Subject: Desktop filament printer for our catalogue

We sell workshop equipment to schools, labs and small firms. They keep asking for a plain desktop 3D printer that melts plastic filament and that their own technician can keep running. Please design one. We expect to sell 2,000 a year. It should list at about 300 euros, so parts and assembly together should cost no more than 170.

It prints PLA and ABS from 1.75 mm filament, in pieces up to 180 x 240 mm and 150 mm high, weighing up to 1 kg. The nozzle must travel over the print at 100 mm/s. The nozzle must reach 250 °C and the print surface 100 °C. Users start prints from an SD card, without a computer. If the power fails, nothing may sink into the print.

A school bench gives each machine a bay 600 mm wide and 650 mm deep, including everything that moves, with a shelf 700 mm above the bench. One person carries it to a cupboard, so it may weigh 9 kg at most, without filament.

Filament comes on reels 200 mm in diameter and 70 mm wide, with a 50 mm bore and 1.3 kg when full. The reel rides on the machine, on the plain 8 mm axle that we already sell. Nozzles must be the common M6 type that we stock.

It plugs into an earthed 230 V outlet, and heaters, motors and electronics together may draw 240 W. Pupils stand next to it: no finger may reach a live mains part, and the cord must withstand a 100 N pull. Wearing parts must come off with ordinary hand tools.

# The design

### What the bench and the print ask for

The print area is longer than it is wide, and the bay is deeper than it is wide. The long side of the print therefore runs front to back.

The moving masses are estimates: bed 1.26 kg, plus 1 kg of print; head 0.7 kg; the bridge that carries the head 0.8 kg. I design for 3 m/s², which reaches 100 mm/s in under 2 mm.

- Bed drive: 2.26 kg × 3 = 6.8 N, plus bearing drag.
- Head drive: 0.7 × 3 = 2.1 N, plus drag.
- Lift: 15 N, shared unevenly when the head stands at one end.

### Choosing what moves

| Choice | Taken | Rejected, and why |
|---|---|---|
| Layout | Bed slides in y under a portal; head slides on a rising bridge | A box with a sinking bed would be about 390 deep instead of 563, but needs 12 frame members against 7. The 650 bay makes that saving worthless |
| Lift | Two lead screws | Belts: 15 N on a 6.4 mm pulley radius is 96 N mm, which unpowered motors would not hold |
| Lift motors | Two on one driver | One motor with a cross belt adds pulleys, bearings and a tensioner |
| Feeder | On the head | On the frame it takes 0.28 kg off the head, but puts a long, slack tube between wheel and nozzle. The belt has force to spare |
| Frame | 20 mm T-slot profile | A folded sheet portal needs ribs and offers no slots for adjustment |

Cost decides the frame: one stock profile in four lengths, joined by six corner brackets and an M5 screw under each upright. The two side plates brace the uprights and also carry the power supply and the main board.

### Bed: 270 mm of stroke on 400 mm rails

The bed plate is 220 × 275 and passes between uprights 275 apart. Its four ball-bush blocks sit 58.5 toward the back and 11.5 toward the front of its middle. A centred pair would meet the front crossbar 23.5 mm sooner.

With 1 kg at the front corner of the print area, one block carries about 30 N against a rating of 274 N.

The rods are 8 mm, with 404 mm free between their blocks. The empty bed sags them 12.5 × 404³ / (2 × 48 × 206,000 × 201) = 0.21 mm at mid-stroke. Rods of 10 mm would divide that by 2.4, but need larger blocks. I keep one rod diameter on all axes for cost.

The print surface wears. Glued to the bed plate, it would have to be peeled and scraped off. It is therefore glued to a 1 mm plate of its own, which four M3 screws hold at its corners, outside the print area. They bear on that plate through 7 mm holes in the surface. Their heads rise 1.4 mm above the surface; the head's lower bearing block passes 3 mm over it. The controller must raise the nozzle 2 mm before homing, again after it, and whenever it leaves the print area.

### Head and bridge

Two rods stand one above the other, 50 apart, with 331 mm free. The head's weight sags them 0.06 mm by the same formula. Its centre of mass lies about 30 mm in front of the rods, so they also twist: 210 N mm / 50 mm = 4.2 N sideways on each. That bends each rod 0.08 mm and lowers the nozzle, 65.5 mm in front, by another 0.20 mm. These are upper bounds, with the rod ends free to turn.

Each bridge end rides on two ball bushes, 48 mm of guide in all. The rods are pressed into the motor end. At the other end they slip into slit seats that two bolts clamp, so that end comes off for service.

### Force available on each axis

All five motors are the same NEMA 17 type. At 1 A each holds 0.25 N m and runs on 0.17.

| Axis | Available while running | Needed |
|---|---|---|
| X, Y: 20-tooth pulley, radius 6.37 | 0.17 / 0.00637 = 26.7 N | 2.1 and 6.8 N, plus drag |
| Z: 8 mm lead, 35% efficient, half current each | 2π × 0.085 × 0.35 / 0.008 = 23 N a screw | about 12 N on the worse side |
| Feed: filament 6 mm from the shaft | 0.17 / 0.006 = 28 N | depends on plastic and speed |

Greased, a screw of 8 mm lead can pass 50% efficiency and run back under load. But 12 N turns it with at most 12 × 8 / 2π = 15 N mm, so its friction and the motor's detent should hold the bridge up without power. Each belt ends in a toothed holder, and an idler in a sliding fork with a jack screw tensions it. Fork and holder are the same on both axes.

### Keeping heat at the nozzle

The stainless throat narrows to 4 mm outside over 4 mm of length, and is bored 2 mm throughout. It passes 0.016 W/mm K × 9.4 mm² × 190 K / 4 mm = 7.1 W, which a finned sink and a constantly running fan have to carry away. With a PTFE liner in a 3.1 mm bore it would pass only 3.8 W, but PTFE is at its limit at 250 °C, wears, and gives off harmful fumes when overheated. The cartridge gives 40 W.

The bed heater gives 150 W. Losses at 100 °C are about 0.121 m² × 12 W/m²K × 80 K = 116 W, or 1.45 W/K. Bed plate, print plate, heater and print surface take up about 680 J/K, so they need 680 / 1.45 × ln(150 / (150 − 116)) = 700 s from 20 to 100 °C, about 12 minutes. The print plate accounts for 2.5 of these.

### Materials and processes at 2,000 a year

| Pieces | Material | Process and what it asks |
|---|---|---|
| Rails, crossbars, uprights, beam | 6063-T6 | Stock profile, sawn, anodised; open ends broken 0.2 |
| Brackets, side and display plates, head carriage | DC01, 1.9; head bracket 3.04 | Laser and brake, powder coat; holes clear of the bends |
| Bed carriage, bed plate; print plate | 5052-H32, 3.04; 1.0 | Laser, flat; bed plate tapped M3 |
| Print surface | PC, 0.25 | Stamped from sheet, glued to the print plate |
| Main board, display board | FR4 | Etched, parts placed and soldered |
| Rod blocks, top blocks | ABS | Moulded with draft; rod bores reamed, since a drafted hole cannot locate a rod |
| Bridge ends | PC-ABS, for the clamp and belt loads | The same |
| Mains guard; belt holders | ABS V0; PA6 | Moulded |
| Corner brackets, spool posts | A380 | Die-cast, screw holes drilled |
| Idler forks, heat sink | 6063-T6 | Own extruded sections, sawn and drilled |
| Feeder base; lever | 6063-T6; 6061-T6 | Milled |
| Rod feet, heater block | 6061-T6 | Sawn bar, drilled and tapped |
| Drive wheel, nozzle; throat | Brass C360; stainless 303 | Turned |

Motors, rods, bushes, screws, belts, fans, switches, display module and the enclosed supply are bought.

### Mains and moving wires

The supply's mains poles lie under a guard that also anchors the cord. Earth goes on to a stud on the supply plate. Fan and blower plugs differ from the sensor plugs, so no sensor can be plugged into their 24 V outlets.

The bed's leads are clamped under the carriage and inside the back crossbar, and roll in a loop between. The head's two looms are clipped to the head and hang over the top beam.

### Building and servicing it

1. Square the base; fit the bed motor, idler, carriage, rods, belt and bed.
2. Raise the uprights; set the lift motors and their rods.
3. Build the bridge with its head on the bench and lower it onto the rods.
4. Tighten the lift mounts with the bridge low. Their holes float 0.75 mm, so the rods take the bridge's width.
5. Fit lead screws, beam, posts, electrics and display.

Nozzle, fan, belts and boards come off with hex keys, a screwdriver and spanners. The print plate comes off with a 2 mm hex key.

### Check against the brief

| Target | Verdict |
|---|---|
| 180 × 240 × 150 print | Missed for tall prints that fill the bed. Travel is 270 × 270 × 196 and the heater 196 × 250, but behind the beam the head's wires hang down to about 20 mm above the bed |
| 1 kg print | Met for the bearings: 30 of 274 N; rods sag 0.37 mm with the print in the middle, more with it at one side |
| 100 mm/s | Met on drive force: 26.7 N less 6.8 N for the bed leaves 19.9 N for drag; print quality to be tested |
| 1.75 mm PLA and ABS, 250 and 100 °C | To be tested |
| SD card | Met: card slot, display and knob |
| Head stays up | Expected from screw friction and the motors' detent; to be tested |
| Bay 600 × 650, shelf 700 | Met: about 545 × 563 with bed travel and blower; 571 high with reel |
| 9 kg | 8.4 kg estimated; to be weighed |
| Reel, axle, M6 nozzle | Met for reel and nozzle: 103 between the posts for a 70 wide reel; reel 15.75 above the beam. The axle fits the 8.5 notches, but must be about 121 long to span the posts; the buyer has yet to give its length |
| 240 W | Not shown. Heaters, fans and logic take 197, which leaves 43 for the motors and the supply's own loss; motor draw to be measured, and the whole at the plug. If it passes 240, the controller must limit the bed heater |
| Finger safety, 100 N pull | To be tested |
| Hand tools | Met for nozzle, drive wheel, fan, belts and the print surface, which is changed together with the plate screwed on under it; also for bearings and lead nuts, held by screws. Not shown for the X rods, pressed into the motor end: they must be supplied as one piece with it, or be clamped there too |
| 170 euros | Not costed; parts and assembly have to be priced before release. Stock profile, one rod size, one motor type, shared forks and holders, and a shared lift driver serve it |

These weak spots stay open:

- The head's wires hang over the back of the bed's stroke. They must be tied up higher or to the side before a tall print can fill the bed; a path and a length that leave the head its whole travel have to be worked out.
- Rod sag and twist can show in the first layer. The controller must correct the nozzle's height for them; X and Y rods of 10 mm would only divide them by 2.4.
- The print plate is held at its corners only. Whether it stays flat between them at 100 °C, under a print that shrinks, is to be tested.
- The part-cooling blower is wired but lies loose beside the frame, without a duct. That keeps 48 g off the head, but gives overhangs no directed air. It needs a mount on the head, since the nozzle moves, and a duct that leads to the nozzle.
- The two lift screws can drift apart and need levelling by hand.
- The bare steel throat passes nearly twice the heat of a lined one. Sink, fan and PLA feed must be tested with its 7.1 W.
- The cartridge has no thermal fuse, only the controller's watch on its thermistor. A cutout with its own sensor on the heater block must break the cartridge's 24 V even if the controller or its transistor fails; its trip temperature has to be found by test. The model below still lacks this cutout, the new path for the head's wires, the blower's mount and duct and the stop button, and all of these must be in it before release.
- There is no stop button; pulling the plug is the stop. With pupils beside it, the printer needs a latching button at the front that cuts the 24 V to the main board. Contacts that break 10 A of direct current, a place clear of the moving bed and the path of the leads have to be worked out.

design.py (build123d, millimetres) builds the pieces and their assembly, and ends with product, the parts list, where each made piece names the folder of its shop programs. Its other words: bodies: what moves as one, the first standing still; joins: how the copies of a body hold; joints: a tree, each at 0 in the pose drawn; loose: taken away before the rest moves; stops: copies that meet at the end of a range; couples: gears, screws, belts and cables; followers: pushed along until they touch; springs: their two ends; cables: drawn only; order: each copy with the way it comes from, and how far; show: about six seconds of the product at work; slack: loose by nature, but captive; beside: lies by the product; carries: the load of its use; yearly: how many are made in a year; spec: the ratings, loads, sizes and flows of such a product; drives: what moves each axis; tools: tool points with their payload; unit: two parts of one bought reducer or screw. Part 1 of 4:

FILE: design.py
"""Desktop filament printer of the i3 pattern on a T-slot frame. Its back faces -y."""

import math
from collections import defaultdict

from build123d import *


# ---- Frame
PROFILE = 20  # T-slot profile, series 20, slot 6
HALF = PROFILE / 2
SLOT_W, SLOT_LIP, SLOT_ROOM, SLOT_DEEP, CORE_D = 6.2, 1.6, 11, 6.1, 4.2
FRAME_W, BEAM_L, UPRIGHT_L, RAIL_L = 315, 420, 300, 400
FOOT_H, FOOT_SEAT, FOOT_INSET = 15, 4.2, 15  # the seat gives 0.5 as its screw is tightened
EDGE_BREAK = 0.2  # on open sawn ends
UPRIGHT_THREAD = 20  # M5 in the lower end
DECK = FOOT_H + PROFILE  # top of the base
BASE_MID = DECK - HALF
BEAM_TOP = DECK + UPRIGHT_L + PROFILE
SIDE_X = FRAME_W / 2  # outer face of rails and uprights
POST_X = SIDE_X - HALF
NEAR_Y = -150  # inner face of the near crossbar; the uprights stand at y = 0
FAR_Y = NEAR_Y + RAIL_L
CORNER_L, CORNER_W, CORNER_T, CORNER_WEB, CORNER_HOLE = 30, 18, 3, 2, 19

# ---- Sheet steel and holes
SHEET, HEAVY_SHEET, BEND_R = 1.9, 3.04, 1.9
BEND = SHEET + BEND_R  # from an outer corner to where the sheet is flat
M2_CLEAR, M3_CLEAR, M4_CLEAR, M5_CLEAR, M3_SINK, M6_LEAD, LEAD_IN = 2.4, 3.4, 4.5, 5.5, 6.8, 0.7, 0.4
WASHER, LARGE_WASHER, M4_WASHER, M3_NUT, M4_NUT, M4_LOCK_NUT = 0.5, 0.8, 0.8, 2.4, 3.2, 5  # thicknesses
SIDE_D, SIDE_FLANGE_Z, SIDE_RAIL_HOLES = 122, 8, (-41, -93)
SUPPLY_PLATE_H, SUPPLY_PLATE_HOLES = 224, (59, 142)
BOARD_PLATE_H, BOARD_PLATE_HOLES = 133, (38, 90)
SPOOL_H, SPOOL_LIP, SPOOL_FOOT, SPOOL_HOLE, SPOOL_NOTCH = 145, 9, 22, 14.5, 8.5
SPOOL_WALL, SPOOL_FOOT_T, SPOOL_DRAFT = 2.5, 4.5, 1
SPOOL_X = (-172, -51)  # outer faces of the two posts
DRAFT, SHUT_OFF = 0.7, 3  # on mouldings, and on the edges of their windows
INSIDE_R = 1.3  # where a moulding's walls meet
WALL, TAPPING_PILOT = 2.5, 2.1

# ---- NEMA 17 stepper, GT2 drive, 8 mm guides
MOTOR_S, MOTOR_L, MOTOR_PITCH, MOTOR_PILOT, MOTOR_FRONT, MOTOR_REAR = 42.3, 40, 31, 22, 8, 9
MOTOR_TAP, SHAFT_D, SHAFT_L, SHAFT_FLAT, SHAFT_FLAT_L = 4.5, 5, 24, 2, 15
MOTOR_PLUG = (0, -MOTOR_S / 2 - 9, 4.5 - MOTOR_L)  # where the leads leave
BELT_PITCH, BELT_W, BELT_BACK, BELT_LAND, BELT_TOOTH = 2, 6, 0.38, 0.26, 0.7
PULLEY_TEETH, PULLEY_D, PULLEY_HUB, PULLEY_L, PULLEY_BELT = 20, 16, 7, 16, 11.5
PULLEY_R = PULLEY_TEETH * BELT_PITCH / (2 * math.pi)
IDLER_W = 8.6
FORK_W, FORK_GAP, FORK_H, FORK_AXLE = 12.7, IDLER_W + 0.2, 12, 3.1  # the belts' tensioner
FORK_TIP, FORK_BASE, FORK_END, FORK_TRAVEL = -4.5, 13, 19, 5  # along the belt, from the axle
ROD_D = 8
ROD_SLIP = ROD_D + 0.03  # reamed
BLOCK_W, BLOCK_L, BLOCK_H, BLOCK_AXIS, BLOCK_HOLES = 34, 30, 22, 11, (24, 18)  # SC8UU
BUSH_D, BUSH_L = 15, 24  # LM8UU
HOLDER_L, HOLDER_D, HOLDER_TOP, HOLDER_LOW = 60, 15.5, 4, -17
HOLDER_NOTCH = BLOCK_L + 1  # straddles the head's lower bearing block
HOLDER_SCREWS = [(-19, -0.8), (19, -0.8)]
SWITCH_PITCH, SWITCH_T, SWITCH_HINGE, SWITCH_PRESSED = 9.5, 6.4, (-8.6, 7.6), 8.7
SWITCH_SEAT, SWITCH_SIDE, SWITCH_REACH, SWITCH_SCREWS = 14, 6, 19, (-4, 8)  # on its bracket
SWITCH_STOP = SWITCH_SIDE + SWITCH_PRESSED  # the bracket's edge stops what presses the lever

# ---- Y axis and bed
Y_TRAVEL, Y_ROD_X, Y_ROD_Z, Y_BELT_X = 270, 87.5, DECK + 7, -3
ROD_BLOCK_W, ROD_BLOCK_D, ROD_BLOCK_LAP, ROD_BLOCK_SCREW, KEEPER_X = 27, 11, 5, 7, 6.7
Y_ROD_L = ROD_BLOCK_LAP + RAIL_L + PROFILE + ROD_BLOCK_D
Y_MOTOR_X, Y_WHEEL_OUT = 15.5, 25  # the motor's face; both wheels from their crossbars
Y_MOTOR_SCREWS = (12, 28)
Y_PULLEY_Y, Y_IDLER_Y = NEAR_Y + Y_WHEEL_OUT, FAR_Y - Y_WHEEL_OUT
BED_W, BED_L, BED_T, BED_FACING, BED_Y, BED_TOP = 220, 275, 3.04, 0.25, 93.5, DECK + 38
FACING_SIZE, FACING_R = (BED_W - 2, BED_L - 2), 2
PRINT_PLATE_T, SURFACE_HOLE = 1, 7  # the plate under the facing, and the facing's holes for the heads of its screws
SURFACE_SCREWS = [(x, y) for x in (-103, 103) for y in (-125, 125)]
BED_SCREWS, THUMB_D, THUMB_T, THUMB_L = (209, 200), 22, 3.5, 7.5  # levelling screws and their wheels
HEATER_SIZE = (196, 250, 0.6)
TABLE_T, TABLE_Z, TABLE_SHIFT, Y_BLOCK_PITCH = 3.04, Y_ROD_Z + BLOCK_AXIS, -38.5, 70  # the bed carriage; its belt holder from the bed's middle
TABLE_RIM, TABLE_BAR, TABLE_CLIP_X = 5.5, 15, 33  # round the levelling screws; the bar and the screw for the leads' clip
TABLE_LUG = (132, 137, 147)  # reach, near and far edge of the lug for the home switch
BELT_BRACKET_HOLES = [(11, -15), (11, 15)]
TABLE_Y = BED_Y + TABLE_SHIFT
BED_Z = BED_TOP - BED_FACING - PRINT_PLATE_T - BED_T
BED_SPRING_L = BED_Z - M3_NUT - WASHER - TABLE_Z - TABLE_T
Y_MID = (NEAR_Y + FAR_Y) / 2
Y_RANGE = [Y_MID - Y_TRAVEL / 2 - TABLE_Y, Y_MID + Y_TRAVEL / 2 - TABLE_Y]
Y_BLOCKS_MID = FAR_Y - Y_RANGE[1] - BED_Y - (Y_BLOCK_PITCH + BLOCK_L) / 2  # the bed's middle lies between the blocks

# ---- Z axis
Z_Y, Z_ROD_X, Z_SCREW_X, Z_ROD_L, Z_SCREW_L, Z_LEAD = 41, 203, 180, 315, 280, 8
Z_MOTOR_Z, Z_MOUNT_W, Z_MOUNT_STEP, Z_MOUNT_OUT = DECK + 12, 44, -23.3, 33
Z_MOUNT_SCREW, Z_MOUNT_HOLE = 9, 5.5  # the holes let each mount follow the bridge's width by 0.75
ROD_FOOT_S, ROD_FOOT_L, ROD_FOOT_IN, ROD_FOOT_THREAD, ROD_FOOT_PILOT = 15.875, 22, -6.5, 8, 10.5
ROD_FOOT_OUT, ROD_FOOT_SCREWS = ROD_FOOT_IN + ROD_FOOT_S, [(5.5, -7.5), (5.5, 7.5)]
COUPLING_D, COUPLING_L = 19, 25
NUT_D, NUT_T, NUT_BODY, NUT_L, NUT_CIRCLE = 22, 3.5, 10.2, 15, 16  # Tr8 flange nut
TOP_W, TOP_T, TOP_OUT, TOP_BOSS_D, TOP_BOSS_H, TOP_SOCKET, TOP_SCREWS = 33, 7.5, 8, 15, 16, 12.5, (-19, 1)

# ---- X axis
X_TRAVEL, X_Y, X_Z, X_ROD_PITCH, HEAD_X = 270, 23, DECK + 86, 50, -71
X_BLOCK_PITCH = BLOCK_L + 1
X_STOP = (X_TRAVEL + X_BLOCK_PITCH + BLOCK_L) / 2  # inner faces of the bridge ends
X_ROD_L, X_MOTOR_X, X_IDLER_X = 380, 234, -220
X_RANGE = [-X_TRAVEL / 2 - HEAD_X, X_TRAVEL / 2 - HEAD_X]
END_HALF, END_DECK, END_BOSS, END_TUBE = 31.5, 3, 40, 20.6  # bridge ends, about the Z rod
END_IN, END_ROD = X_STOP - Z_ROD_X, X_Y - Z_Y
END_NEAR, END_FAR, END_GAP, END_SOCKET = END_ROD - 7, END_ROD + 6.9, 8.6, -8.5
END_PART = END_HALF - END_DECK  # underside of the deck
END_COVE = 0.6  # each side of the web between tube and box, under the deck; it widens downward
END_NUT = Z_SCREW_X - Z_ROD_X
MOTOR_END_OUT, IDLER_END_OUT, MOTOR_END_OPEN = 54.5, 42.5, 9
END_SWELL, END_SWELL_X, END_SLIT = 1.9, 8, 1.8  # the idler end: wider round its fork, and slit along the X rods
END_CLAMPS = [(-END_IN - 4.7, z) for z in (-16.5, 16.5)]  # its clamp bolts
ROD_PRESS, BUSH_SLIP, END_WAIST, END_KEEPER = ROD_D - 0.06, BUSH_D + 0.02, 13, 11  # reamed seats, the bore under the bushes, their keeper's screw
ROD_SEAT, BUSH_SEAT = X_ROD_L / 2 - X_STOP - 0.3, 2 * BUSH_L + 0.6  # drilled depths; the X rods' chamfered ends bear the belt's pull in the drill's cone
END_SWITCH, END_SWITCH_PAD = END_IN + SWITCH_PRESSED, 2.5
END_PILOTS = (2.45, 1.85)  # for tapping screws 2.9 and 2.2 in PC-ABS
CARRIAGE_W, CARRIAGE_TAB, CARRIAGE_TOP = 60, 50, 57
TAB_CLIP, EAR_CLIP = (-5, 50), (34.5, -36)  # screws of the looms' clips, on the carriage and the head bracket
CARRIAGE_Y = X_Y + BLOCK_AXIS
NOZZLE_GAP = 3  # the nozzle over the bed, as drawn
Z_RANGE = [-NOZZLE_GAP, BEAM_TOP - X_Z - END_BOSS - LARGE_WASHER]

# ---- Feeder and hot end (MK8), about the motor's face: x across, y up, z along the shaft
FEED_X, FEED_Z = -6, 9.5  # the filament's line
FILAMENT_BORE, FILAMENT_WAY, FILAMENT_LEAD = 2, 4, 1.1  # for 1.75 mm filament
FEEDER_W, FEEDER_PILOT, FEED_LOW, FEED_BLOCK, FEED_PLATE, FEED_D = 42, MOTOR_PILOT + 0.3, -21.5, -11.5, 3, 16
WHEEL_MODULE, WHEEL_TEETH, WHEEL_L, WHEEL_Z, WHEEL_SCREW = 0.3, 35, 11, 4.5, 8.5
WHEEL_R = WHEEL_MODULE * (WHEEL_TEETH + 2) / 2
PIVOT = (-MOTOR_PITCH / 2, MOTOR_PITCH / 2)
ROLLER = (-WHEEL_R - 5, 0)
LEVER_Z, LEVER_T, LEVER_LEG, LEVER_LOW, LEVER_TOP, LEVER_TIP = 3.3, 9.2, 3.7, 11, 20.5, 27
LEVER_SWING, STOP_PIN, STOP_PIN_D, STOP_PIN_L = 8, (-18.1, -4.3), 3, 6  # at its stop the lever leaves 2.2 between wheel and roller
STOP_SEAT = STOP_PIN_D - 0.02  # reamed
SLEEVE_D, SLEEVE_L = 5, 9.8
SPRING_D, SPRING_WIRE, SPRING_X, SPRING_Z, SPRING_SEAT, SPRING_L = 7, 0.9, 14, 8, 1, 16
PRELOAD_TRAVEL = LEVER_LOW - FEED_BLOCK + SPRING_SEAT - SPRING_L - M4_LOCK_NUT  # of the preload screw, either way
FLOOR_SCREW_X = 6
THROAT_TOP, THROAT_L, THROAT_NECK, THROAT_NECK_D = -9, 29, (19, 23), 4
HOT_TOP, HOT_H, HOT_W, HOT_L, HOT_FRONT = THROAT_TOP - THROAT_NECK[1], 11.112, 22.225, 20, 8.5
CARTRIDGE_D, CARTRIDGE_AT, SENSOR_D, SENSOR_AT, SENSOR_L = 6, (-8.5, -4.1), 3, (5.7, -5.6), 15
NOZZLE_THREAD, NOZZLE_HEX, NOZZLE_AF, NOZZLE_L, NOZZLE_BORE = 6, 3, 7.938, 13, 0.4
NOZZLE_RELIEF, NOZZLE_LAND, NOZZLE_CONE = 1.6, 1, (1.2, 7)
NOZZLE_TIP = THROAT_TOP - THROAT_L - NOZZLE_L
FAN_S, FAN_T, FAN_PITCH, SINK_BASE, SINK_T, SINK_SHAFT = 40, 10, 32, 3, 11, 7
FAN_UP = (FAN_PITCH - MOTOR_PITCH) / 2
FEED_FACE_Y, FEED_AXIS_Z = CARRIAGE_Y + 5 + MOTOR_L, BED_TOP + NOZZLE_GAP - NOZZLE_TIP

# ---- Electrics
SUPPLY_L, SUPPLY_W, SUPPLY_H, SUPPLY_STEP, SUPPLY_Y = 199, 98, 50, 18, -80
SUPPLY_HOLES = [(x, y) for x in (-90, 34) for y in (-40, 40)]
SUPPLY_Z = DECK + SUPPLY_PLATE_H - SUPPLY_L / 2
SUPPLY_POLES = {name: 9.5 * (k - 4) for k, name in enumerate(["L", "N", "PE", "-1", "+1", "-2", "+2", "-3", "+3"])}
GUARD, GUARD_H, GUARD_WALL = (SUPPLY_L / 2 + 23.5, -SUPPLY_W / 2, -13), 30, 2.4  # over the mains poles: its end and its sides
GUARD_STUDS, EARTH_STUD = [(SUPPLY_L / 2 + 11, y) for y in (GUARD[1] - 7, GUARD[2] + 7)], (70, -57)
CORD_D, GRIP_HOLE, GRIP_FLATS, GRIP_Z = 6.8, 12, 10.8, 14.5  # the strain relief bushing's standard hole, in the guard's end
GRIP_HEAD, GRIP_HEAD_T, GRIP_TAIL = 15, 6.4, 9.6
BOARD_T, BOARD_R, BOARD_SCREW = 1.6, 2, 3.2
MAIN_SIZE, MAIN_HOLES, MAIN_Y, MAIN_Z, MAIN_LIFT = (110, 100), (102, 92), -72, DECK + 78, 8
TERMINALS = {"supply": (18, 37), "bed": (-4, 37), "nozzle": (-26, 37)}  # sockets on the main board
MOTOR_SOCKETS = {"e": (-40, 18), "y": (-17, 18), "z1": (3, 18), "z2": (18, 18), "x": (38, 18)}
SMALL_SOCKETS = {"t nozzle": (9, -42), "t bed": (19, -42), "y home": (29, -42), "z home": (39, -42), "x home": (44, 37)}
FAN_SOCKETS = {"blower": (-41, 37), "fan": (48, -32)}  # 24 V, in another series than the sensors', so that no lead fits both
RIBBON_SOCKETS = {"card": (-34, -42), "lcd": (-10, -42)}
TERMINAL_H, SOCKET_H, FAN_SOCKET_H, RIBBON_H = 14, 10, 8, 14
SOCKET_PITCH, FAN_SOCKET_PITCH = 2.5, 2  # JST XH, JST PH
PANEL_W, PANEL_H, PANEL_X, PANEL_FOOT_PITCH = 170, 76, 90, 158
DISPLAY_SIZE, DISPLAY_HOLES, DISPLAY_UP, DISPLAY_LIFT = (155, 61), (147, 53), 40.5, 10
LCD_AT, LCD_SIZE, LCD_BEZEL, LCD_LIFT, LCD_PINS = (-11, -7), (98, 60), (96.8, 39.5, 7.6), 2.5, (-39, 27.5)
KNOB_AT, BUZZER_AT, CARD_AT, DISPLAY_RIBBONS = (62, -3.5), (60, 17), (-62, -7.5), {"card": (-20.5, 3.5), "lcd": (3, 3.5)}
ENCODER_H = 6.5
CORD_CLIP_D, LEAD_CLIP_D, CLIP_T, CLIP_REACH = 7, 5, 1.2, 8  # P-clips: for cord and looms, for the bed's leads; from the bore's side to the screw
CORD_CLIP_Y, LEAD_CLIP_X = -112, 59.5  # their screws on the left rail and inside the near crossbar
TIE_D = 6  # drawn tight on a pair of leads

LOW = (Align.CENTER, Align.CENTER, Align.MIN)
X, Y, Z = Vector(1, 0, 0), Vector(0, 1, 0), Vector(0, 0, 1)


# ======== Features that several pieces share

def brick(x0, x1, y0, y1, z0, z1, mode=Mode.ADD):
    with Locations((min(x0, x1), min(y0, y1), min(z0, z1))):
        Box(abs(x1 - x0), abs(y1 - y0), abs(z1 - z0), align=Align.MIN, mode=mode)


def rod(start, way, d, length, mode=Mode.ADD):
    with Locations(Plane(start, z_dir=way)):
        Cylinder(d / 2, length, align=LOW, mode=mode)


def bore(start, way, d, length):
    rod(start, way, d, length, Mode.SUBTRACT)


def drilled(start, way, d, depth):
    """A blind hole that ends in the drill's point."""
    bore(start, way, d, depth)
    with Locations(Plane(Vector(start) + Vector(way) * depth, z_dir=way)):
        Cone(d / 2, 0, 0.3 * d, align=LOW, mode=Mode.SUBTRACT)


def lead_in(start, way, d):
    with Locations(Plane(start, z_dir=way)):
        Cone(d / 2 + LEAD_IN, d / 2, LEAD_IN, align=LOW, mode=Mode.SUBTRACT)


def outline(points, radii=0):
    """A polygon with rounded corners: one radius for all, or one for each."""
    radii = radii if isinstance(radii, (list, tuple)) else [radii] * len(points)
    with BuildSketch() as sketch:
        with BuildLine():
            Polyline(*points, close=True)
        make_face()
        for point, r in zip(points, radii):
            if r:
                fillet(sketch.vertices().sort_by_distance((*point, 0))[0], r)
    face = sketch.sketch.face()
    return face if face.normal_at().Z > 0 else -face


def pad(x0, x1, y0, y1, radii=0):
    return outline([(x0, y0), (x1, y0), (x1, y1), (x0, y1)], radii)


def turned(profile):
    """The half section (radius, z) of a round piece."""
    return Plane.XZ * outline(profile)


def bend_section(sheet=SHEET):
    """A right-angle bend of the sheet: outer corner at the origin, legs along +x and +y."""
    bend = sheet + BEND_R
    with BuildSketch() as sketch:
        with Locations((bend, bend)):
            Circle(bend)
            Circle(BEND_R, mode=Mode.SUBTRACT)
        Rectangle(bend, bend, align=Align.MIN, mode=Mode.INTERSECT)
    return sketch.sketch


def angle(y0, y1, foot, leg, sheet=SHEET):
    """Sheet bent once along y: the foot lies on z = 0 toward +x, the leg stands on x = 0."""
    extrude(pad(sheet + BEND_R, foot, y0, y1, (0, 3, 3, 0)), sheet)
    extrude(Plane.XZ.offset(-y1) * bend_section(sheet), y1 - y0)
    extrude(Plane.YZ * pad(y0, y1, sheet + BEND_R, leg, (0, 0, 3, 3)), sheet)


def grid(dx, dy, x=0, y=0):
    return [(x + i * dx / 2, y + j * dy / 2) for i in (-1, 1) for j in (-1, 1)]


def lean(depth, draft=DRAFT):
    """How far a drafted face leans in over a depth."""
    return depth * math.tan(math.radians(draft))


def pin(at, d, depth, z=0, mode=Mode.SUBTRACT):
    """A drafted hole from z upward; d is its narrow end."""
    with Locations((*at, z)):
        Cone(d / 2 + lean(depth), d / 2, depth, align=LOW, mode=mode)


def boss(at, d, depth):
    """Hangs from a pocket's floor down to z = 0."""
    with Locations(at):
        Cone(d / 2, d / 2 + lean(depth), depth, align=LOW)


def cored(x0, x1, y0, y1, depth, r=1):
    """A drafted pocket from z = 0 upward."""
    t = lean(depth)
    loft([pad(x0, x1, y0, y1, r), Plane.XY.offset(depth) * pad(x0 + t, x1 - t, y0 + t, y1 - t, r - t)], mode=Mode.SUBTRACT)


def dome(x0, x1, y0, y1, z0, z1, r=INSIDE_R, draft=DRAFT):
    """A block of these sizes at its top, z1, that widens down to z0; all its edges but the lowest are rounded."""
    t = lean(z1 - z0, draft)
    with BuildPart() as block:
        extrude(Plane.XY.offset(z0) * pad(x0 - t, x1 + t, y0 - t, y1 + t), z1 - z0, taper=draft)
        fillet([e for e in block.edges() if e.center().Z > z0 + r], r)
    return block.part


# ======== Frame

def profile_section():
    mouth, room, lip, floor = SLOT_W / 2, SLOT_ROOM / 2, HALF - SLOT_LIP, HALF - SLOT_DEEP
    half = [(mouth, HALF), (mouth, lip), (room, lip), (room, room + 1.1), (floor - 1.1, floor)]
    side = [(HALF, HALF), *half, *[(-x, y) for x, y in half[::-1]]]
    points = [p for c, s in ((1, 0), (0, 1), (-1, 0), (0, -1)) for p in [(x * c - y * s, x * s + y * c) for x, y in side]]
    with BuildSketch() as section:
        add(outline(points, ([1.5] + [0] * 2 * len(half)) * 4))
        Circle(CORE_D / 2, mode=Mode.SUBTRACT)
    return section.sketch


def open_ended(length):
    """A length of the profile whose sawn ends lie open to the hand: their edges are brushed off before anodising."""
    with BuildPart() as bar:
        extrude(profile_section(), length)
        chamfer([edge for end in bar.faces().filter_by(Plane.XY) for edge in end.outer_wire().edges()], EDGE_BREAK)
    return bar.part


def make_crossbar():
    with BuildPart() as bar:
        add(open_ended(FRAME_W))
        bore((0, -HALF, SIDE_X + Y_BELT_X), Y, M4_CLEAR, PROFILE)  # in the slots, for the Y belt's jack screw
    return bar.part


def make_top_beam():
    return open_ended(BEAM_L)


def make_base_rail():
    with BuildPart() as rail:
        extrude(profile_section(), RAIL_L)
        bore((-HALF, 0, -NEAR_Y), X, M5_CLEAR, PROFILE)  # for the upright's screw
    return rail.part


def make_upright():
    with BuildPart() as upright:
        extrude(profile_section(), UPRIGHT_L)
        bore((0, 0, 0), Z, 5, UPRIGHT_THREAD)
    return upright.part


def corner_blank():
    """The die casting: a vee that opens along +z between two webs."""
    tip, wall, top = CORNER_L / math.sqrt(2), CORNER_T * math.sqrt(2), (CORNER_L + CORNER_T) / math.sqrt(2)
    with BuildPart() as blank:
        extrude(Plane.XZ * outline([(0, 0), (tip, tip), (top - wall, top), (wall - top, top), (-tip, tip)], (1, 0, 0, 0, 0)), CORNER_W / 2, both=True)
        side, inside = CORNER_W / 2, CORNER_W / 2 - CORNER_WEB
        extrude(Plane.YZ * outline([(0.6 - side, 0), (side - 0.6, 0), (side, tip), (side - 0.1, top), (0.1 - side, top), (-side, tip)]), CORNER_L, both=True, mode=Mode.INTERSECT)
        with BuildPart(mode=Mode.SUBTRACT) as room:
            extrude(Plane.XZ * outline([(0, wall), (top, top + wall), (-top, top + wall)], (1.5, 0, 0)), side, both=True)
            extrude(Plane.YZ * outline([(1.1 - inside, 0), (inside - 1.1, 0), (inside + 0.2, top + wall), (-inside - 0.2, top + wall)]), CORNER_L, both=True, mode=Mode.INTERSECT)
            fillet([e for e in room.edges() if e.center().Z < top and abs(e.center().Y) > 1], 1)
    return blank.part


CORNER_HOLES = [(Vector(s, 0, 1).normalized() * CORNER_HOLE, Vector(-s, 0, 1).normalized()) for s in (-1, 1)]


def make_corner_bracket():
    with BuildPart() as bracket:
        add(corner_blank())
        for start, way in CORNER_HOLES:
            bore(start, way, M4_CLEAR, CORNER_T)
    return bracket.part


def side_plate(height, upright_holes, holes, studs=()):
    """Braces an upright on its rail. The outer face is x = 0, the flanges point to +x."""
    with BuildPart() as plate:
        extrude(Plane.YZ * pad(-SIDE_D, -BEND, BEND, height, (0, 0, 0, 3)), SHEET)
        extrude(Plane.XZ.offset(BEND) * bend_section(), SIDE_D - BEND)
        extrude(pad(BEND, PROFILE, -SIDE_D, -BEND, (0, 3, 3, 0)), SHEET)
        extrude(Plane((0, 0, height), X, -Z) * bend_section(), height - SIDE_FLANGE_Z)
        extrude(Plane.XZ * pad(BEND, PROFILE, SIDE_FLANGE_Z, height, (0, 3, 3, 0)), SHEET)
        for y in SIDE_RAIL_HOLES:
            bore((HALF, y, 0), Z, M4_CLEAR, SHEET)
        for z in upright_holes:
            bore((HALF, 0, z), -Y, M4_CLEAR, SHEET)
        for points, d in ((holes, M3_CLEAR), (studs, 4)):
            for y, z in points:
                bore((0, y + HALF, z - DECK), X, d, SHEET)
    return plate.part


SUPPLY_SCREWS, SUPPLY_STUDS = ([(SUPPLY_Y - y, SUPPLY_Z - x) for x, y in points] for points in (SUPPLY_HOLES, GUARD_STUDS + [EARTH_STUD]))


def make_supply_plate():
    return side_plate(SUPPLY_PLATE_H, SUPPLY_PLATE_HOLES, SUPPLY_SCREWS, SUPPLY_STUDS)


def make_board_plate():
    return mirror(side_plate(BOARD_PLATE_H, BOARD_PLATE_HOLES, grid(*MAIN_HOLES, MAIN_Y, MAIN_Z)), Plane.YZ)


def spool_foot(z):
    """The foot's thickness at a distance from the post's back."""
    return SPOOL_FOOT_T + lean(SPOOL_HOLE - z, SPOOL_DRAFT)


def spool_blank():
    """The die casting: a channel that stands along y on its foot, its back on z = 0."""
    side = [(0, 0), (SPOOL_H, 0), (SPOOL_H, SPOOL_LIP), (spool_foot(SPOOL_LIP), SPOOL_LIP), (spool_foot(SPOOL_FOOT), SPOOL_FOOT), (0, SPOOL_FOOT)]
    with BuildPart() as post:
        extrude(pad(-HALF, HALF, -5, SPOOL_H, (0, 0, 2, 2)), SPOOL_FOOT, taper=SPOOL_DRAFT)
        extrude(Plane.YZ * outline(side, (0, 0, 0, 1.5, 1, 0)), HALF, both=True, mode=Mode.INTERSECT)
        with BuildPart(mode=Mode.SUBTRACT) as channel:
            loft([Plane.XY.offset(z) * pad(-w, w, spool_foot(z), SPOOL_H + 5) for z in (SPOOL_WALL, SPOOL_LIP + 2) for w in [HALF - 3 + lean(z - SPOOL_WALL, 3)]])
            fillet(channel.edges().group_by(Axis.Z)[0], 1)
        with BuildSketch():  # notch for an 8 mm spool axle, which is no piece here
            with Locations((0, SPOOL_H)):
                SlotCenterToCenter(16, SPOOL_NOTCH, rotation=90)
        extrude(amount=SPOOL_WALL, mode=Mode.SUBTRACT)
    return post.part


def make_spool_post():
    with BuildPart() as post:
        add(spool_blank())
        bore((0, 0, SPOOL_HOLE), Y, M4_CLEAR, SPOOL_FOOT_T + 1)
    return post.part


def guard_hollow():
    """What the supply and the mains wires take of the guard, with the way out for the earth wire."""
    (end, y0, y1), case, deep = GUARD, SUPPLY_L / 2, GUARD_H - GUARD_WALL
    wall = GUARD_WALL + lean(deep)
    with BuildPart() as hollow:
        add(dome(case - SUPPLY_STEP - 5, case + 0.6, y0 - 5, y1 + 5, 0, deep, draft=SHUT_OFF))
        add(dome(case - 5, end - wall, y0 + wall, y1 - wall, 0, deep))
        add(dome(case - 5, case + 3.8, y0 - 3, y0 + 5, 0, 9, draft=SHUT_OFF))
    return hollow.part


def make_mains_guard():
    """Shuts L, N and PE in against the supply plate and anchors the cord; its roof holds the terminals' flap down. In the supply's coordinates."""
    (end, y0, y1), lip, t = GUARD, SUPPLY_L / 2 - SUPPLY_STEP + 0.3, lean(GUARD_H)
    with BuildPart() as guard:
        add(dome(lip - 10, end - t, y0 + t, y1 - t, 0, GUARD_H, INSIDE_R + GUARD_WALL))
        split(bisect_by=Plane.YZ.offset(lip))
        (x, near), (_, far) = GUARD_STUDS
        extrude(pad(x - 5.5, x + 8, near - 5.5, far + 5.5, 3), GUARD_WALL, taper=DRAFT)
        fillet(guard.edges().filter_by(Axis.X).filter_by_position(Axis.Z, GUARD_WALL - 0.1, GUARD_WALL + 0.1).filter_by_position(Axis.Y, y0, y1), INSIDE_R)
        add(guard_hollow(), mode=Mode.SUBTRACT)
        for at in GUARD_STUDS:
            bore((*at, 0), Z, M4_CLEAR, GUARD_WALL)
        with BuildSketch(Plane.YZ.offset(end)):
            with Locations((SUPPLY_POLES["N"], GRIP_Z)):
                Circle(GRIP_HOLE / 2)
                Rectangle(GRIP_FLATS, GRIP_HOLE, mode=Mode.INTERSECT)
        extrude(amount=-2 * GUARD_WALL, mode=Mode.SUBTRACT)
    return guard.part


def make_display_plate():
    with BuildPart() as plate:
        angle(-PANEL_W / 2, PANEL_W / 2, PROFILE, PANEL_H)
        for s in (-1, 1):
            bore((HALF, s * PANEL_FOOT_PITCH / 2, 0), Z, M4_CLEAR, SHEET)
        for u, v in grid(*DISPLAY_HOLES):
            bore((0, u, DISPLAY_UP + v), X, M3_CLEAR, SHEET)
        for (u, v), d in ((KNOB_AT, 7.6), (BUZZER_AT, M4_CLEAR)):
            bore((0, -u, DISPLAY_UP + v), X, d, SHEET)
        with BuildSketch(Plane.YZ):  # window for the LCD
            with Locations((-LCD_AT[0], DISPLAY_UP + LCD_AT[1])):
                RectangleRounded(LCD_BEZEL[0] + 1.2, LCD_BEZEL[1] + 1.2, 1)
        extrude(amount=SHEET, mode=Mode.SUBTRACT)
    return plate.part


def make_switch_bracket():
    with BuildPart() as bracket:
        angle(-HALF, SWITCH_STOP, SWITCH_REACH + 8, SWITCH_SEAT + 10)
        for y in SWITCH_SCREWS:
            bore((SWITCH_REACH, y, 0), Z, M4_CLEAR, SHEET)
        for s in (-1, 1):
            bore((0, SWITCH_SIDE, SWITCH_SEAT + s * SWITCH_PITCH / 2), X, M2_CLEAR, SHEET)
    return bracket.part


# ======== Y axis

def make_rod_block():
    """Screwed to a crossbar's far face; its head laps over the top. The rod runs along z, and goes in at the head."""
    w, top, seat = ROD_BLOCK_W / 2, ROD_D / 2 + WALL, DECK - Y_ROD_Z
    screws, deep = BASE_MID - Y_ROD_Z, ROD_BLOCK_D + ROD_BLOCK_LAP
    with BuildPart() as block:
        extrude(pad(-w, w, screws - 7, top, 3), deep, taper=DRAFT)
        extrude(Plane.YZ * outline([(seat, ROD_BLOCK_D), (seat + lean(ROD_BLOCK_LAP), deep), (-30, deep), (-30, ROD_BLOCK_D)]), w, both=True, mode=Mode.SUBTRACT)
        cored(2.2 - w, w - 2.2, screws - 4.8, -top, ROD_BLOCK_D - 3)  # cored out
        cored(2.2 - w, 0.3 - top, 2.2 - top, top - 2.2, deep - WALL)
        cored(top - 0.3, w - 2.2, 2.2 - top, top - 2.2, deep - WALL)
        boss((KEEPER_X, 0), 5.4, deep - WALL)
        bore((0, 0, 0), Z, ROD_SLIP, deep)
        lead_in((0, 0, deep), -Z, ROD_SLIP)
        pin((KEEPER_X, 0), TAPPING_PILOT, deep)
        for s in (-1, 1):
            bore((s * ROD_BLOCK_SCREW, screws, 0), Z, M4_CLEAR, deep)
    return block.part


def make_y_motor_bracket():
    with BuildPart() as bracket:
        angle(-22, 22, 35, Y_WHEEL_OUT + 22)
        for x in Y_MOTOR_SCREWS:
            bore((x, 0, 0), Z, M4_CLEAR, SHEET)
        bore((0, 0, Y_WHEEL_OUT), X, MOTOR_PILOT + 0.3, SHEET)
        for y, z in grid(MOTOR_PITCH, MOTOR_PITCH, 0, Y_WHEEL_OUT):
            bore((0, y, z), X, M3_CLEAR, SHEET)
    return bracket.part


def fork_section():
    """(z, x) of the fork's profile."""
    half = [(FORK_GAP / 2, FORK_BASE), (FORK_GAP / 2, FORK_TIP + LEAD_IN), (FORK_GAP / 2 + LEAD_IN, FORK_TIP), (FORK_W / 2, FORK_TIP), (FORK_W / 2, FORK_END)]
    return half + [(-z, x) for z, x in half[::-1]]


def make_idler_fork():
    """Carries an idler on z; the jack screw in its base draws it along x, which sets and keeps the belt's tension."""
    with BuildPart() as fork:
        extrude(Plane.ZX * outline(fork_section()), FORK_H / 2, both=True)
        bore((0, 0, -FORK_W / 2), Z, FORK_AXLE, FORK_W)
        bore((FORK_BASE, 0, 0), X, 4, FORK_END - FORK_BASE)
    return fork.part


CHEEK_HOLE = 13


def make_idler_cheek():
    """Two of these guide the Y idler's fork; its axle runs in the slot."""
    with BuildPart() as cheek:
        angle(-9, 9, CHEEK_HOLE + 8, Y_WHEEL_OUT + 7)
        bore((CHEEK_HOLE, 0, 0), Z, M4_CLEAR, SHEET)
        with BuildSketch(Plane.YZ):
            with Locations((0, Y_WHEEL_OUT)):
                SlotCenterToCenter(FORK_TRAVEL, M3_CLEAR, rotation=90)
        extrude(amount=SHEET, mode=Mode.SUBTRACT)
    return cheek.part


def make_belt_bracket():
    with BuildPart() as bracket:
        angle(-25, 25, 19, TABLE_Z - BASE_MID + 5)
        for x, y in BELT_BRACKET_HOLES:
            bore((x, y, 0), Z, M4_CLEAR, SHEET)
        for u, v in HOLDER_SCREWS:
            bore((0, u, TABLE_Z - BASE_MID + v), X, M3_CLEAR, SHEET)
    return bracket.part


def make_belt_holder():
    """Sits astride one of the belt's two runs, clear of the other; each end of the belt is pushed sideways into a toothed slot."""
    half, inner, slot = HOLDER_L / 2, HOLDER_NOTCH / 2, BLOCK_AXIS - BELT_W / 2 - 0.2
    back, clear = -PULLEY_R - BELT_BACK - 0.05, -PULLEY_R + BELT_LAND + BELT_TOOTH + 0.1
    with BuildPart() as holder:
        extrude(outline([(-half, HOLDER_LOW), (-inner, HOLDER_LOW), (-inner, clear), (inner, clear), (inner, HOLDER_LOW), (half, HOLDER_LOW), (half, HOLDER_TOP), (-half, HOLDER_TOP)]), HOLDER_D, taper=DRAFT)
        for s in (-1, 1):
            brick(s * (inner - 1), s * half, back, back + 1, slot, HOLDER_D, Mode.SUBTRACT)
            for u in range(16, 32, BELT_PITCH):
                brick(s * u - 0.6, s * u + 0.6, back, clear, slot, HOLDER_D, Mode.SUBTRACT)
            for x0, x1, y0, y1 in ((inner + 2, half - 2, HOLDER_LOW + 2, back - 2), (22.5, half - 2, clear + 2, HOLDER_TOP - 2), (1, 15.5, clear + 2, HOLDER_TOP - 2)):
                cored(*sorted((s * x0, s * x1)), y0, y1, HOLDER_D - 2)  # cored out
            cored(*sorted((s * (inner + 2), s * (half - 2))), HOLDER_LOW + 2, clear + 1.4, slot - 2)
        for at in HOLDER_SCREWS:
            pin(at, TAPPING_PILOT, HOLDER_D - 2)
    return holder.part


TABLE_BLOCKS, TABLE_CLIP = grid(2 * Y_ROD_X, Y_BLOCK_PITCH, 0, Y_BLOCKS_MID), (TABLE_CLIP_X, Y_BLOCKS_MID)
BELT_BRACKET_X = Y_BELT_X - BLOCK_AXIS


def make_bed_carriage():
    """Its arms end narrower than the levelling wheels, which stand out on both sides of them."""
    x, y = (pitch / 2 for pitch in BED_SCREWS)
    w, arm, tip, neck = x + TABLE_RIM, x - TABLE_RIM, y + TABLE_RIM, y - THUMB_D / 2
    near, far = (Y_BLOCKS_MID + s * (Y_BLOCK_PITCH + BLOCK_L) / 2 for s in (-1, 1))
    reach, lug0, lug1 = TABLE_LUG
    with BuildPart() as table:
        with BuildSketch():
            add(outline([(-w, -tip), (-arm, -tip), (-arm, -neck), (-66, near), (66, near), (arm, -neck), (arm, -tip), (w, -tip), (w, lug0), (reach, lug0), (reach, lug1),
                         (arm, lug1), (arm, neck), (40, far), (-40, far), (-arm, neck), (-arm, tip), (-w, tip)], (5, 5, 6, 10, 10, 6, 5, 5, 2, 1, 3, 5, 6, 10, 10, 6, 5, 5)))
            add(pad(-64, -38, near + 24, far - 24, 8), mode=Mode.SUBTRACT)
            for y0, y1 in ((near + 24, Y_BLOCKS_MID - TABLE_BAR / 2), (Y_BLOCKS_MID + TABLE_BAR / 2, far - 24)):
                add(pad(-2, 64, y0, y1, 8), mode=Mode.SUBTRACT)
            with Locations(*[p for block in TABLE_BLOCKS for p in grid(*BLOCK_HOLES, *block)], *[(BELT_BRACKET_X - u, TABLE_SHIFT + v) for u, v in BELT_BRACKET_HOLES], TABLE_CLIP):
                Circle(M4_CLEAR / 2, mode=Mode.SUBTRACT)
            with Locations(*grid(*BED_SCREWS)):
                Circle(M3_CLEAR / 2, mode=Mode.SUBTRACT)
        extrude(amount=TABLE_T)
    return table.part


def make_bed_plate():
    with BuildPart() as bed:
        extrude(pad(-BED_W / 2, BED_W / 2, -BED_L / 2, BED_L / 2, 2), BED_T)
        with Locations(*[(x, y, BED_T) for x, y in grid(*BED_SCREWS)]):
            CounterSinkHole(M3_CLEAR / 2, M3_SINK / 2, counter_sink_angle=90)
        for at in SURFACE_SCREWS:
            bore((*at, 0), Z, 3, BED_T)
    return bed.part


def make_print_plate():
    """Carries the facing, and comes off with it."""
    with BuildPart() as plate:
        with BuildSketch():
            RectangleRounded(*FACING_SIZE, FACING_R)
        extrude(amount=PRINT_PLATE_T)
        for at in SURFACE_SCREWS:
            bore((*at, 0), Z, M3_CLEAR, PRINT_PLATE_T)
    return plate.part


def make_bed_facing():
    with BuildPart() as facing:
        with BuildSketch():
            RectangleRounded(*FACING_SIZE, FACING_R)
        extrude(amount=BED_FACING)
        for at in SURFACE_SCREWS:
            bore((*at, 0), Z, SURFACE_HOLE, BED_FACING)
    return facing.part


def spring(length):
    with BuildPart() as coil:
        rod((0, 0, 0), Z, SPRING_D, length)
        bore((0, 0, 0), Z, SPRING_D - 2 * SPRING_WIRE, length)
    return coil.part


def make_bed_spring():
    return spring(BED_SPRING_L)


# ======== Z axis and bridge

def make_z_mount():
    """A step from the rail's top up to the motor's face, z = 0; the Z rod stands on it, in its foot."""
    w, low, inner = Z_MOUNT_W / 2, DECK - Z_MOTOR_Z, Z_MOUNT_STEP - SHEET
    with BuildPart() as mount:
        extrude(pad(inner + BEND, Z_MOUNT_OUT, -w, w, (0, 8, 8, 0)), SHEET)
        extrude(Plane((inner, -w, SHEET), X, Y) * bend_section(), Z_MOUNT_W)
        brick(inner, Z_MOUNT_STEP, -w, w, low + BEND, SHEET - BEND)
        extrude(Plane((Z_MOUNT_STEP, -w, low), -X, Y) * bend_section(), Z_MOUNT_W)
        extrude(Plane.XY.offset(low) * pad(POST_X - Z_SCREW_X - 8, Z_MOUNT_STEP - BEND, -w, w, (3, 0, 0, 3)), SHEET)
        bore((0, 0, 0), Z, MOTOR_PILOT + 0.3, SHEET)
        for x, y in grid(MOTOR_PITCH, MOTOR_PITCH) + [(u - END_NUT, v) for u, v in ROD_FOOT_SCREWS]:
            bore((x, y, 0), Z, M3_CLEAR, SHEET)
        for s in (-1, 1):
            bore((POST_X - Z_SCREW_X, s * Z_MOUNT_SCREW, low), Z, Z_MOUNT_HOLE, SHEET)
    return mount.part


def make_rod_foot():
    """Takes the Z rod, on z, for two diameters; the set screw from outside holds it."""
    with BuildPart() as foot:
        brick(ROD_FOOT_IN, ROD_FOOT_OUT, -ROD_FOOT_L / 2, ROD_FOOT_L / 2, 0, ROD_FOOT_S)
        bore((0, 0, 0), Z, ROD_SLIP, ROD_FOOT_S)
        lead_in((0, 0, ROD_FOOT_S), -Z, ROD_SLIP)
        bore((0, 0, ROD_FOOT_S / 2), X, 3, ROD_FOOT_OUT)
        for at in ROD_FOOT_SCREWS:
            bore((*at, 0), Z, 3, ROD_FOOT_THREAD)
            drilled((*at, 0), Z, 2.5, ROD_FOOT_PILOT)
    return foot.part


def make_right_top_block():
    """Lies on the beam's end and guides the top of the Z rod, at the origin."""
    x0, x1, y0, y1 = TOP_OUT - TOP_W, TOP_OUT, -Z_Y - HALF, TOP_OUT
    with BuildPart() as block:
        extrude(pad(x0, x1, y0, y1, (2, 2, 6, 6)), TOP_T, taper=1)
        with Locations((0, 0, TOP_T)):
            Cone(TOP_BOSS_D / 2, TOP_BOSS_D / 2 - 0.2, TOP_BOSS_H - TOP_T, align=LOW)
        fillet(block.edges().group_by(Axis.Z)[-1], 1.5)
        for near, far in ((y0 + WALL, -Z_Y + HALF - 2), (-Z_Y + HALF, y1 - WALL)):
            cored(x0 + WALL, x1 - WALL, near, far, TOP_T - WALL, 3 if far > 0 else 1)  # cored out
        boss((0, 0), ROD_D + 2 * WALL + 0.4, TOP_T - WALL)
        drilled((0, 0, 0), Z, ROD_SLIP, TOP_SOCKET)
        lead_in((0, 0, 0), Z, ROD_SLIP)
        for x in TOP_SCREWS:
            boss((x, -Z_Y), M4_CLEAR + 2 * WALL, TOP_T - WALL)
            pin((x, -Z_Y), M4_CLEAR, TOP_T)
    return block.part


def make_left_top_block():
    return mirror(make_right_top_block(), Plane.YZ)


def end_seats(rod_seat):
    """Of the two X rods and the bushes: mouth, way, diameter, depth."""
    return [(Vector(END_IN, END_ROD, s * X_ROD_PITCH / 2), X, rod_seat, ROD_SEAT) for s in (-1, 1)] + [(Vector(0, 0, END_BOSS), -Z, BUSH_SLIP, BUSH_SEAT)]


def end_hollow(out, start=END_SOCKET, swell=0):
    """The room for pulley or idler; it opens downward."""
    gap = END_GAP / 2 + swell
    return dome(start, out - WALL - 0.7, END_ROD - gap, END_ROD + gap, -END_HALF, END_PART)


def end_tie(t):
    """Section of the web between tube and box, where the draft has taken t off both. Its sides are coves that run into each."""
    r, y = END_TUBE / 2 + END_COVE, END_FAR + END_COVE
    centre, cove = Vector(math.sqrt(r ** 2 - y ** 2), y), END_COVE + t
    on_box, on_tube = centre - Y * cove, centre * (1 - cove / r)
    with BuildSketch() as section:
        with BuildLine():
            Polyline((0, on_box.Y - 1), on_box - Y, on_box)
            ThreePointArc(on_box, centre - X * cove, on_tube)
            Polyline(on_tube, on_tube * 0.9, (0, on_tube.Y * 0.9), (0, on_box.Y - 1))
        make_face()
        mirror(about=Plane.YZ)
    return section.sketch


def bridge_end(out, rod_seat):
    """What both ends share: a box for the X rods and belt, a tube for the Z bushes at the origin and a deck for the lead nut."""
    tall, r, gap = END_PART + END_HALF, END_TUBE / 2, END_GAP / 2
    taper = lean(tall)
    with BuildPart() as end:
        loft([Plane.XY.offset(END_PART) * pad(END_IN, out, END_NEAR, END_FAR), Plane.XY.offset(-END_HALF) * pad(END_IN, out - taper, END_NEAR, END_FAR - taper)])
        extrude(Plane.XZ.offset(-END_FAR) * pad(END_IN, out, END_PART, END_HALF, (0, 0, END_DECK - 0.2, 0)), END_FAR - END_NEAR)
        extrude(Plane.XY.offset(END_PART) * pad(END_IN, 0, END_FAR, r + 1, (0, 0, 3, 10)), END_DECK)
        revolve(turned([(0, -END_HALF), (r - taper, -END_HALF), (r, END_PART), (r, END_HALF), (r - 0.2, END_BOSS), (0, END_BOSS)]), Axis.Z)
        loft([Plane.XY.offset(z) * end_tie(t) for z, t in ((END_PART, 0), (-END_HALF, taper))])
        pin((0, END_KEEPER), 6.5, END_BOSS - END_PART, END_PART, Mode.ADD)  # for the screw and washer that keep the bushes in
        # Hollows
        with Locations((0, END_KEEPER, END_PART)):
            Cone(END_PILOTS[0] / 2 - 0.05, END_PILOTS[0] / 2 + 0.05, END_BOSS - END_PART, align=LOW, mode=Mode.SUBTRACT)
        add(end_hollow(out), mode=Mode.SUBTRACT)
        belt_way = X_ROD_PITCH / 2 - ROD_D / 2 - WALL
        extrude(Plane.YZ.offset(END_IN) * pad(END_ROD - gap, END_ROD + gap, -belt_way, belt_way, INSIDE_R), END_SOCKET - END_IN + INSIDE_R, taper=DRAFT, mode=Mode.SUBTRACT)
        for start, way, d, depth in end_seats(rod_seat):
            drilled(start, way, d, depth)
            lead_in(start, way, d)
        pin((0, 0), END_WAIST, END_BOSS - BUSH_SEAT + END_HALF, -END_HALF)
        bore((END_NUT, 0, END_PART), Z, NUT_BODY + 0.2, END_DECK)
        for s in (-1, 1):
            bore((END_NUT + s * NUT_CIRCLE / 2, 0, END_PART), Z, M3_CLEAR, END_DECK)
    return end.part


def make_motor_end():
    motor = X_MOTOR_X - Z_ROD_X
    with BuildPart() as end:
        add(bridge_end(MOTOR_END_OUT, ROD_PRESS))
        opening = [(MOTOR_END_OPEN - t, z) for z, t in ((END_PART, 0), (-END_HALF, 1))] + [(MOTOR_END_OUT - WALL - 0.7 + t, z) for z, t in ((-END_HALF, lean(END_PART + END_HALF)), (END_PART, 0))]
        extrude(Plane.XZ.offset(-END_FAR) * outline(opening, (INSIDE_R, 0, 0, INSIDE_R)), END_FAR - END_ROD, mode=Mode.SUBTRACT)  # open toward the pulley's hub
        bore((motor, END_NEAR, 0), Y, MOTOR_PILOT + 0.3, 4)
        for x, z in grid(MOTOR_PITCH, MOTOR_PITCH, motor):
            bore((x, END_NEAR, z), Y, M3_CLEAR, 4)
        for s in (-1, 1):  # bosses for the home switch
            at = (END_SWITCH, END_ROD + s * SWITCH_PITCH / 2)
            rod((*at, END_HALF), Z, 4.4, END_SWITCH_PAD)
            bore((*at, END_HALF + END_SWITCH_PAD), -Z, END_PILOTS[1], 6.2)
    return end.part


def fork_hollow():
    return end_hollow(IDLER_END_OUT, END_SWELL_X + WALL, END_SWELL)


def end_slit():
    """From the belt's way into both rod seats."""
    with BuildPart() as slit:
        extrude(Plane.YZ.offset(END_IN) * pad(END_ROD - END_SLIT / 2, END_ROD + END_SLIT / 2, -X_ROD_PITCH / 2, X_ROD_PITCH / 2), ROD_SEAT, taper=DRAFT)
    return slit.part


def idler_end_blank():
    """The moulding slips onto the X rods and houses the idler's fork."""
    out, near, far, taper = IDLER_END_OUT, END_NEAR - END_SWELL, END_FAR + END_SWELL, lean(END_PART + END_HALF)
    with BuildPart() as end:
        add(bridge_end(out, ROD_SLIP))
        loft([Plane.XY.offset(z) * pad(END_SWELL_X + t, out - t, near, far - t) for z, t in ((END_PART, 0), (-END_HALF, taper))])
        extrude(Plane.XZ.offset(-far) * pad(END_SWELL_X, out, END_PART, END_HALF, (0, 0, END_DECK - 0.2, 0)), far - near)
        fillet([e for e in end.edges() for p in [e.center()] if END_SWELL_X - 0.1 < p.X < END_SWELL_X + taper and abs(p.Z) < END_HALF - 1 and abs(e.tangent_at().Z) > 0.99
                and END_NEAR - 0.1 < p.Y < END_FAR + 0.1], INSIDE_R)  # the foot of both steps
        for hollow in (end_hollow(out), fork_hollow(), end_slit()):
            add(hollow, mode=Mode.SUBTRACT)
        with BuildSketch(Plane.XZ.offset(-far)):
            with Locations((-X_IDLER_X - Z_ROD_X, 0)):
                SlotCenterToCenter(FORK_TRAVEL, M3_CLEAR)
        extrude(amount=far - near, mode=Mode.SUBTRACT)
    return mirror(end.part, Plane.YZ)


IDLER_END_HOLES = [((x, END_NEAR, z), Y, M3_CLEAR, END_FAR - END_NEAR) for x, z in END_CLAMPS] + [((-IDLER_END_OUT, END_ROD, 0), X, M4_CLEAR, 2 * WALL)]


def make_idler_end():
    """Two bolts draw the slit seats shut on the X rods; the jack screw bears on the outer wall."""
    blank = idler_end_blank()
    with BuildPart() as end:
        add(blank)
        for hole in IDLER_END_HOLES:
            bore(*hole)
    return end.part


X_BLOCKS = [(-X_BLOCK_PITCH / 2, X_ROD_PITCH / 2), (X_BLOCK_PITCH / 2, X_ROD_PITCH / 2), (0, -X_ROD_PITCH / 2)]
X_BLOCK_HOLES = [p for block in X_BLOCKS for p in grid(*BLOCK_HOLES[::-1], *block)]
HEAD_HOLES = [(x, z) for x, z in X_BLOCK_HOLES if z < -X_ROD_PITCH / 2]  # these screws hold the head bracket too

def make_head_carriage():
    w, tab, shoulder, low = CARRIAGE_W / 2, CARRIAGE_TAB / 2, (X_ROD_PITCH + BLOCK_W) / 2 + 1, -(X_ROD_PITCH + BLOCK_W) / 2
    half = [(BLOCK_L / 2 + 1, low), (BLOCK_L / 2 + 3, -X_ROD_PITCH / 2 - 4), (w, HOLDER_LOW), (w, shoulder), (tab, shoulder), (tab, CARRIAGE_TOP)]
    radii = [2, 10, 3, 2, 2, 8]
    with BuildPart() as plate:
        with BuildSketch():
            add(outline(half + [(-x, z) for x, z in half[::-1]], radii + radii[::-1]))
            with Locations(*X_BLOCK_HOLES, TAB_CLIP):
                Circle(M4_CLEAR / 2, mode=Mode.SUBTRACT)
            with Locations(*HOLDER_SCREWS):
                Circle(M3_CLEAR / 2, mode=Mode.SUBTRACT)
        extrude(amount=SHEET)
    return plate.part


# ======== Feeder and hot end

FLOOR_Z = FEED_AXIS_Z + FEED_LOW
NOZZLE_Y = FEED_FACE_Y + FEED_Z


def make_head_bracket():
    """The feeder stands on the foot; the leg hangs down the carriage. The origin is over the leg, in line with the nozzle."""
    reach = NOZZLE_Y - CARRIAGE_Y - SHEET
    with BuildPart() as bracket:
        angle(FEED_X - 20, 16, reach + 7, FLOOR_Z - X_Z + (X_ROD_PITCH + BLOCK_W) / 2, HEAVY_SHEET)
        extrude(pad(EAR_CLIP[0] - 6, reach - 1, EAR_CLIP[1] - 6, FEED_X - 20, (3, 3, 0, 0)), HEAVY_SHEET)  # ear for the heater loom's clip
        bore((reach, 0, 0), Z, 6.3, HEAVY_SHEET)
        for at in ((reach, FEED_X - FLOOR_SCREW_X), EAR_CLIP):
            bore((*at, 0), Z, M4_CLEAR, HEAVY_SHEET)
        for x, z in HEAD_HOLES:
            bore((0, x, FLOOR_Z - X_Z - z), X, M4_CLEAR, HEAVY_SHEET)
    return bracket.part


FEEDER_SECTION = [(FEED_LOW, 0), (FEEDER_W / 2, 0), (FEEDER_W / 2, FEED_PLATE), (FEED_BLOCK, FEED_PLATE), (FEED_BLOCK, FEED_D), (FEED_LOW, FEED_D)]


def make_feeder_base():
    with BuildPart() as base:
        extrude(Plane.YZ * outline(FEEDER_SECTION), FEEDER_W / 2, both=True)
        bore((0, 0, 0), Z, FEEDER_PILOT, FEED_PLATE)
        for x, y in grid(MOTOR_PITCH, MOTOR_PITCH):
            bore((x, y, 0), Z, M3_CLEAR, FEED_D)
        with Locations((-PIVOT[0], PIVOT[1], FEED_PLATE)):
            CounterSinkHole(M3_CLEAR / 2, M3_SINK / 2, FEED_PLATE, counter_sink_angle=90)
        for x, d in ((FEED_X, 6), (FLOOR_SCREW_X, 4)):
            bore((x, FEED_LOW, FEED_Z), Y, d, FEED_BLOCK - FEED_LOW)
        bore((SPRING_X, FEED_BLOCK, SPRING_Z), -Y, SPRING_D + 0.3, SPRING_SEAT)
        bore((*STOP_PIN, 0), Z, STOP_SEAT, FEED_PLATE)
    return base.part


def lever_outline():
    left, right = PIVOT[0] - 5, ROLLER[0] + 4
    return outline([(left, LEVER_TOP), (left, 9), (right - 8, -4), (right, -4), (right, LEVER_LOW), (LEVER_TIP, LEVER_LOW), (LEVER_TIP, LEVER_LOW + 3.5), (LEVER_TIP - 7, LEVER_TOP)],
                   (4, 5, 3.5, 3.5, 3, 1, 1.5, 3))


def make_feeder_lever():
    """Turns on the sleeve; the spring under its arm presses the roller on its leg toward the drive wheel."""
    with BuildPart() as lever:
        extrude(lever_outline(), LEVER_T)
        brick(-30, 30, -10, LEVER_LOW, LEVER_LEG, LEVER_T, Mode.SUBTRACT)
        bore((*PIVOT, 0), Z, SLEEVE_D, LEVER_T)
        bore((*ROLLER, 0), Z, 3, LEVER_LEG)
        bore((FEED_X, LEVER_TOP, FEED_Z - LEVER_Z), -Y, FILAMENT_WAY, LEVER_TOP - LEVER_LOW)
        bore((SPRING_X, LEVER_TOP, SPRING_Z - LEVER_Z), -Y, 4, LEVER_TOP - LEVER_LOW)
    return lever.part


SLEEVE_PROFILE = [(1.55, SLEEVE_L), (SLEEVE_D / 2 - 0.23, SLEEVE_L), (SLEEVE_D / 2 - 0.03, SLEEVE_L - 0.2), (SLEEVE_D / 2 - 0.03, 0), (1.55, 0)]


def make_pivot_sleeve():
    with BuildPart() as sleeve:
        revolve(turned(SLEEVE_PROFILE), Axis.Z)
    return sleeve.part


def make_feeder_spring():
    return spring(SPRING_L)


def make_drive_wheel():
    """Module 0.3 teeth bite the filament; the set screw bears on the shaft's flat."""
    pitch, root = WHEEL_MODULE * WHEEL_TEETH / 2, WHEEL_R - 2.25 * WHEEL_MODULE
    flank = [(root, 0.33), (pitch, 0.25), (WHEEL_R, 0.115)]  # radius, half the tooth in pitches
    tooth = [(r, -w) for r, w in flank] + flank[::-1]
    with BuildPart() as wheel:
        extrude(outline([(r * math.cos(a), r * math.sin(a)) for k in range(WHEEL_TEETH) for r, w in tooth for a in [2 * math.pi * (k + w) / WHEEL_TEETH]]), WHEEL_L)
        bore((0, 0, 0), Z, SHAFT_D + 0.02, WHEEL_L)
        bore((0, 0, WHEEL_SCREW), Y, 3, 6)
    return wheel.part


def make_throat():
    """M6 at both ends with a neck between them that stops the heat; z = 0 is its top."""
    (a, b), inside, neck, tip = THROAT_NECK, FILAMENT_BORE / 2, THROAT_NECK_D / 2, 3 - M6_LEAD
    with BuildPart() as throat:
        revolve(turned([(inside, -FILAMENT_LEAD), (inside + FILAMENT_LEAD, 0), (tip, 0), (3, -M6_LEAD), (3, -a), (neck, -a), (neck, -b), (3, -b),
                        (3, M6_LEAD - THROAT_L), (tip, -THROAT_L), (inside, -THROAT_L)]), Axis.Z)
    return throat.part


HOT_SCREW_X = -HOT_L / 2 + 3


def make_heater_block():
    """The nozzle's axis is z, the top face z = 0; cartridge and sensor go in from -x."""
    with BuildPart() as block:
        brick(-HOT_L / 2, HOT_L / 2, HOT_FRONT - HOT_W, HOT_FRONT, -HOT_H, 0)
        bore((0, 0, 0), -Z, 6, HOT_H)
        bore((-HOT_L / 2, *CARTRIDGE_AT), X, CARTRIDGE_D + 0.03, HOT_L)
        bore((-HOT_L / 2, *SENSOR_AT), X, SENSOR_D + 0.1, HOT_L)
        for y, _ in (CARTRIDGE_AT, SENSOR_AT):
            bore((HOT_SCREW_X, y, -HOT_H), Z, 3, HOT_H)
    return block.part
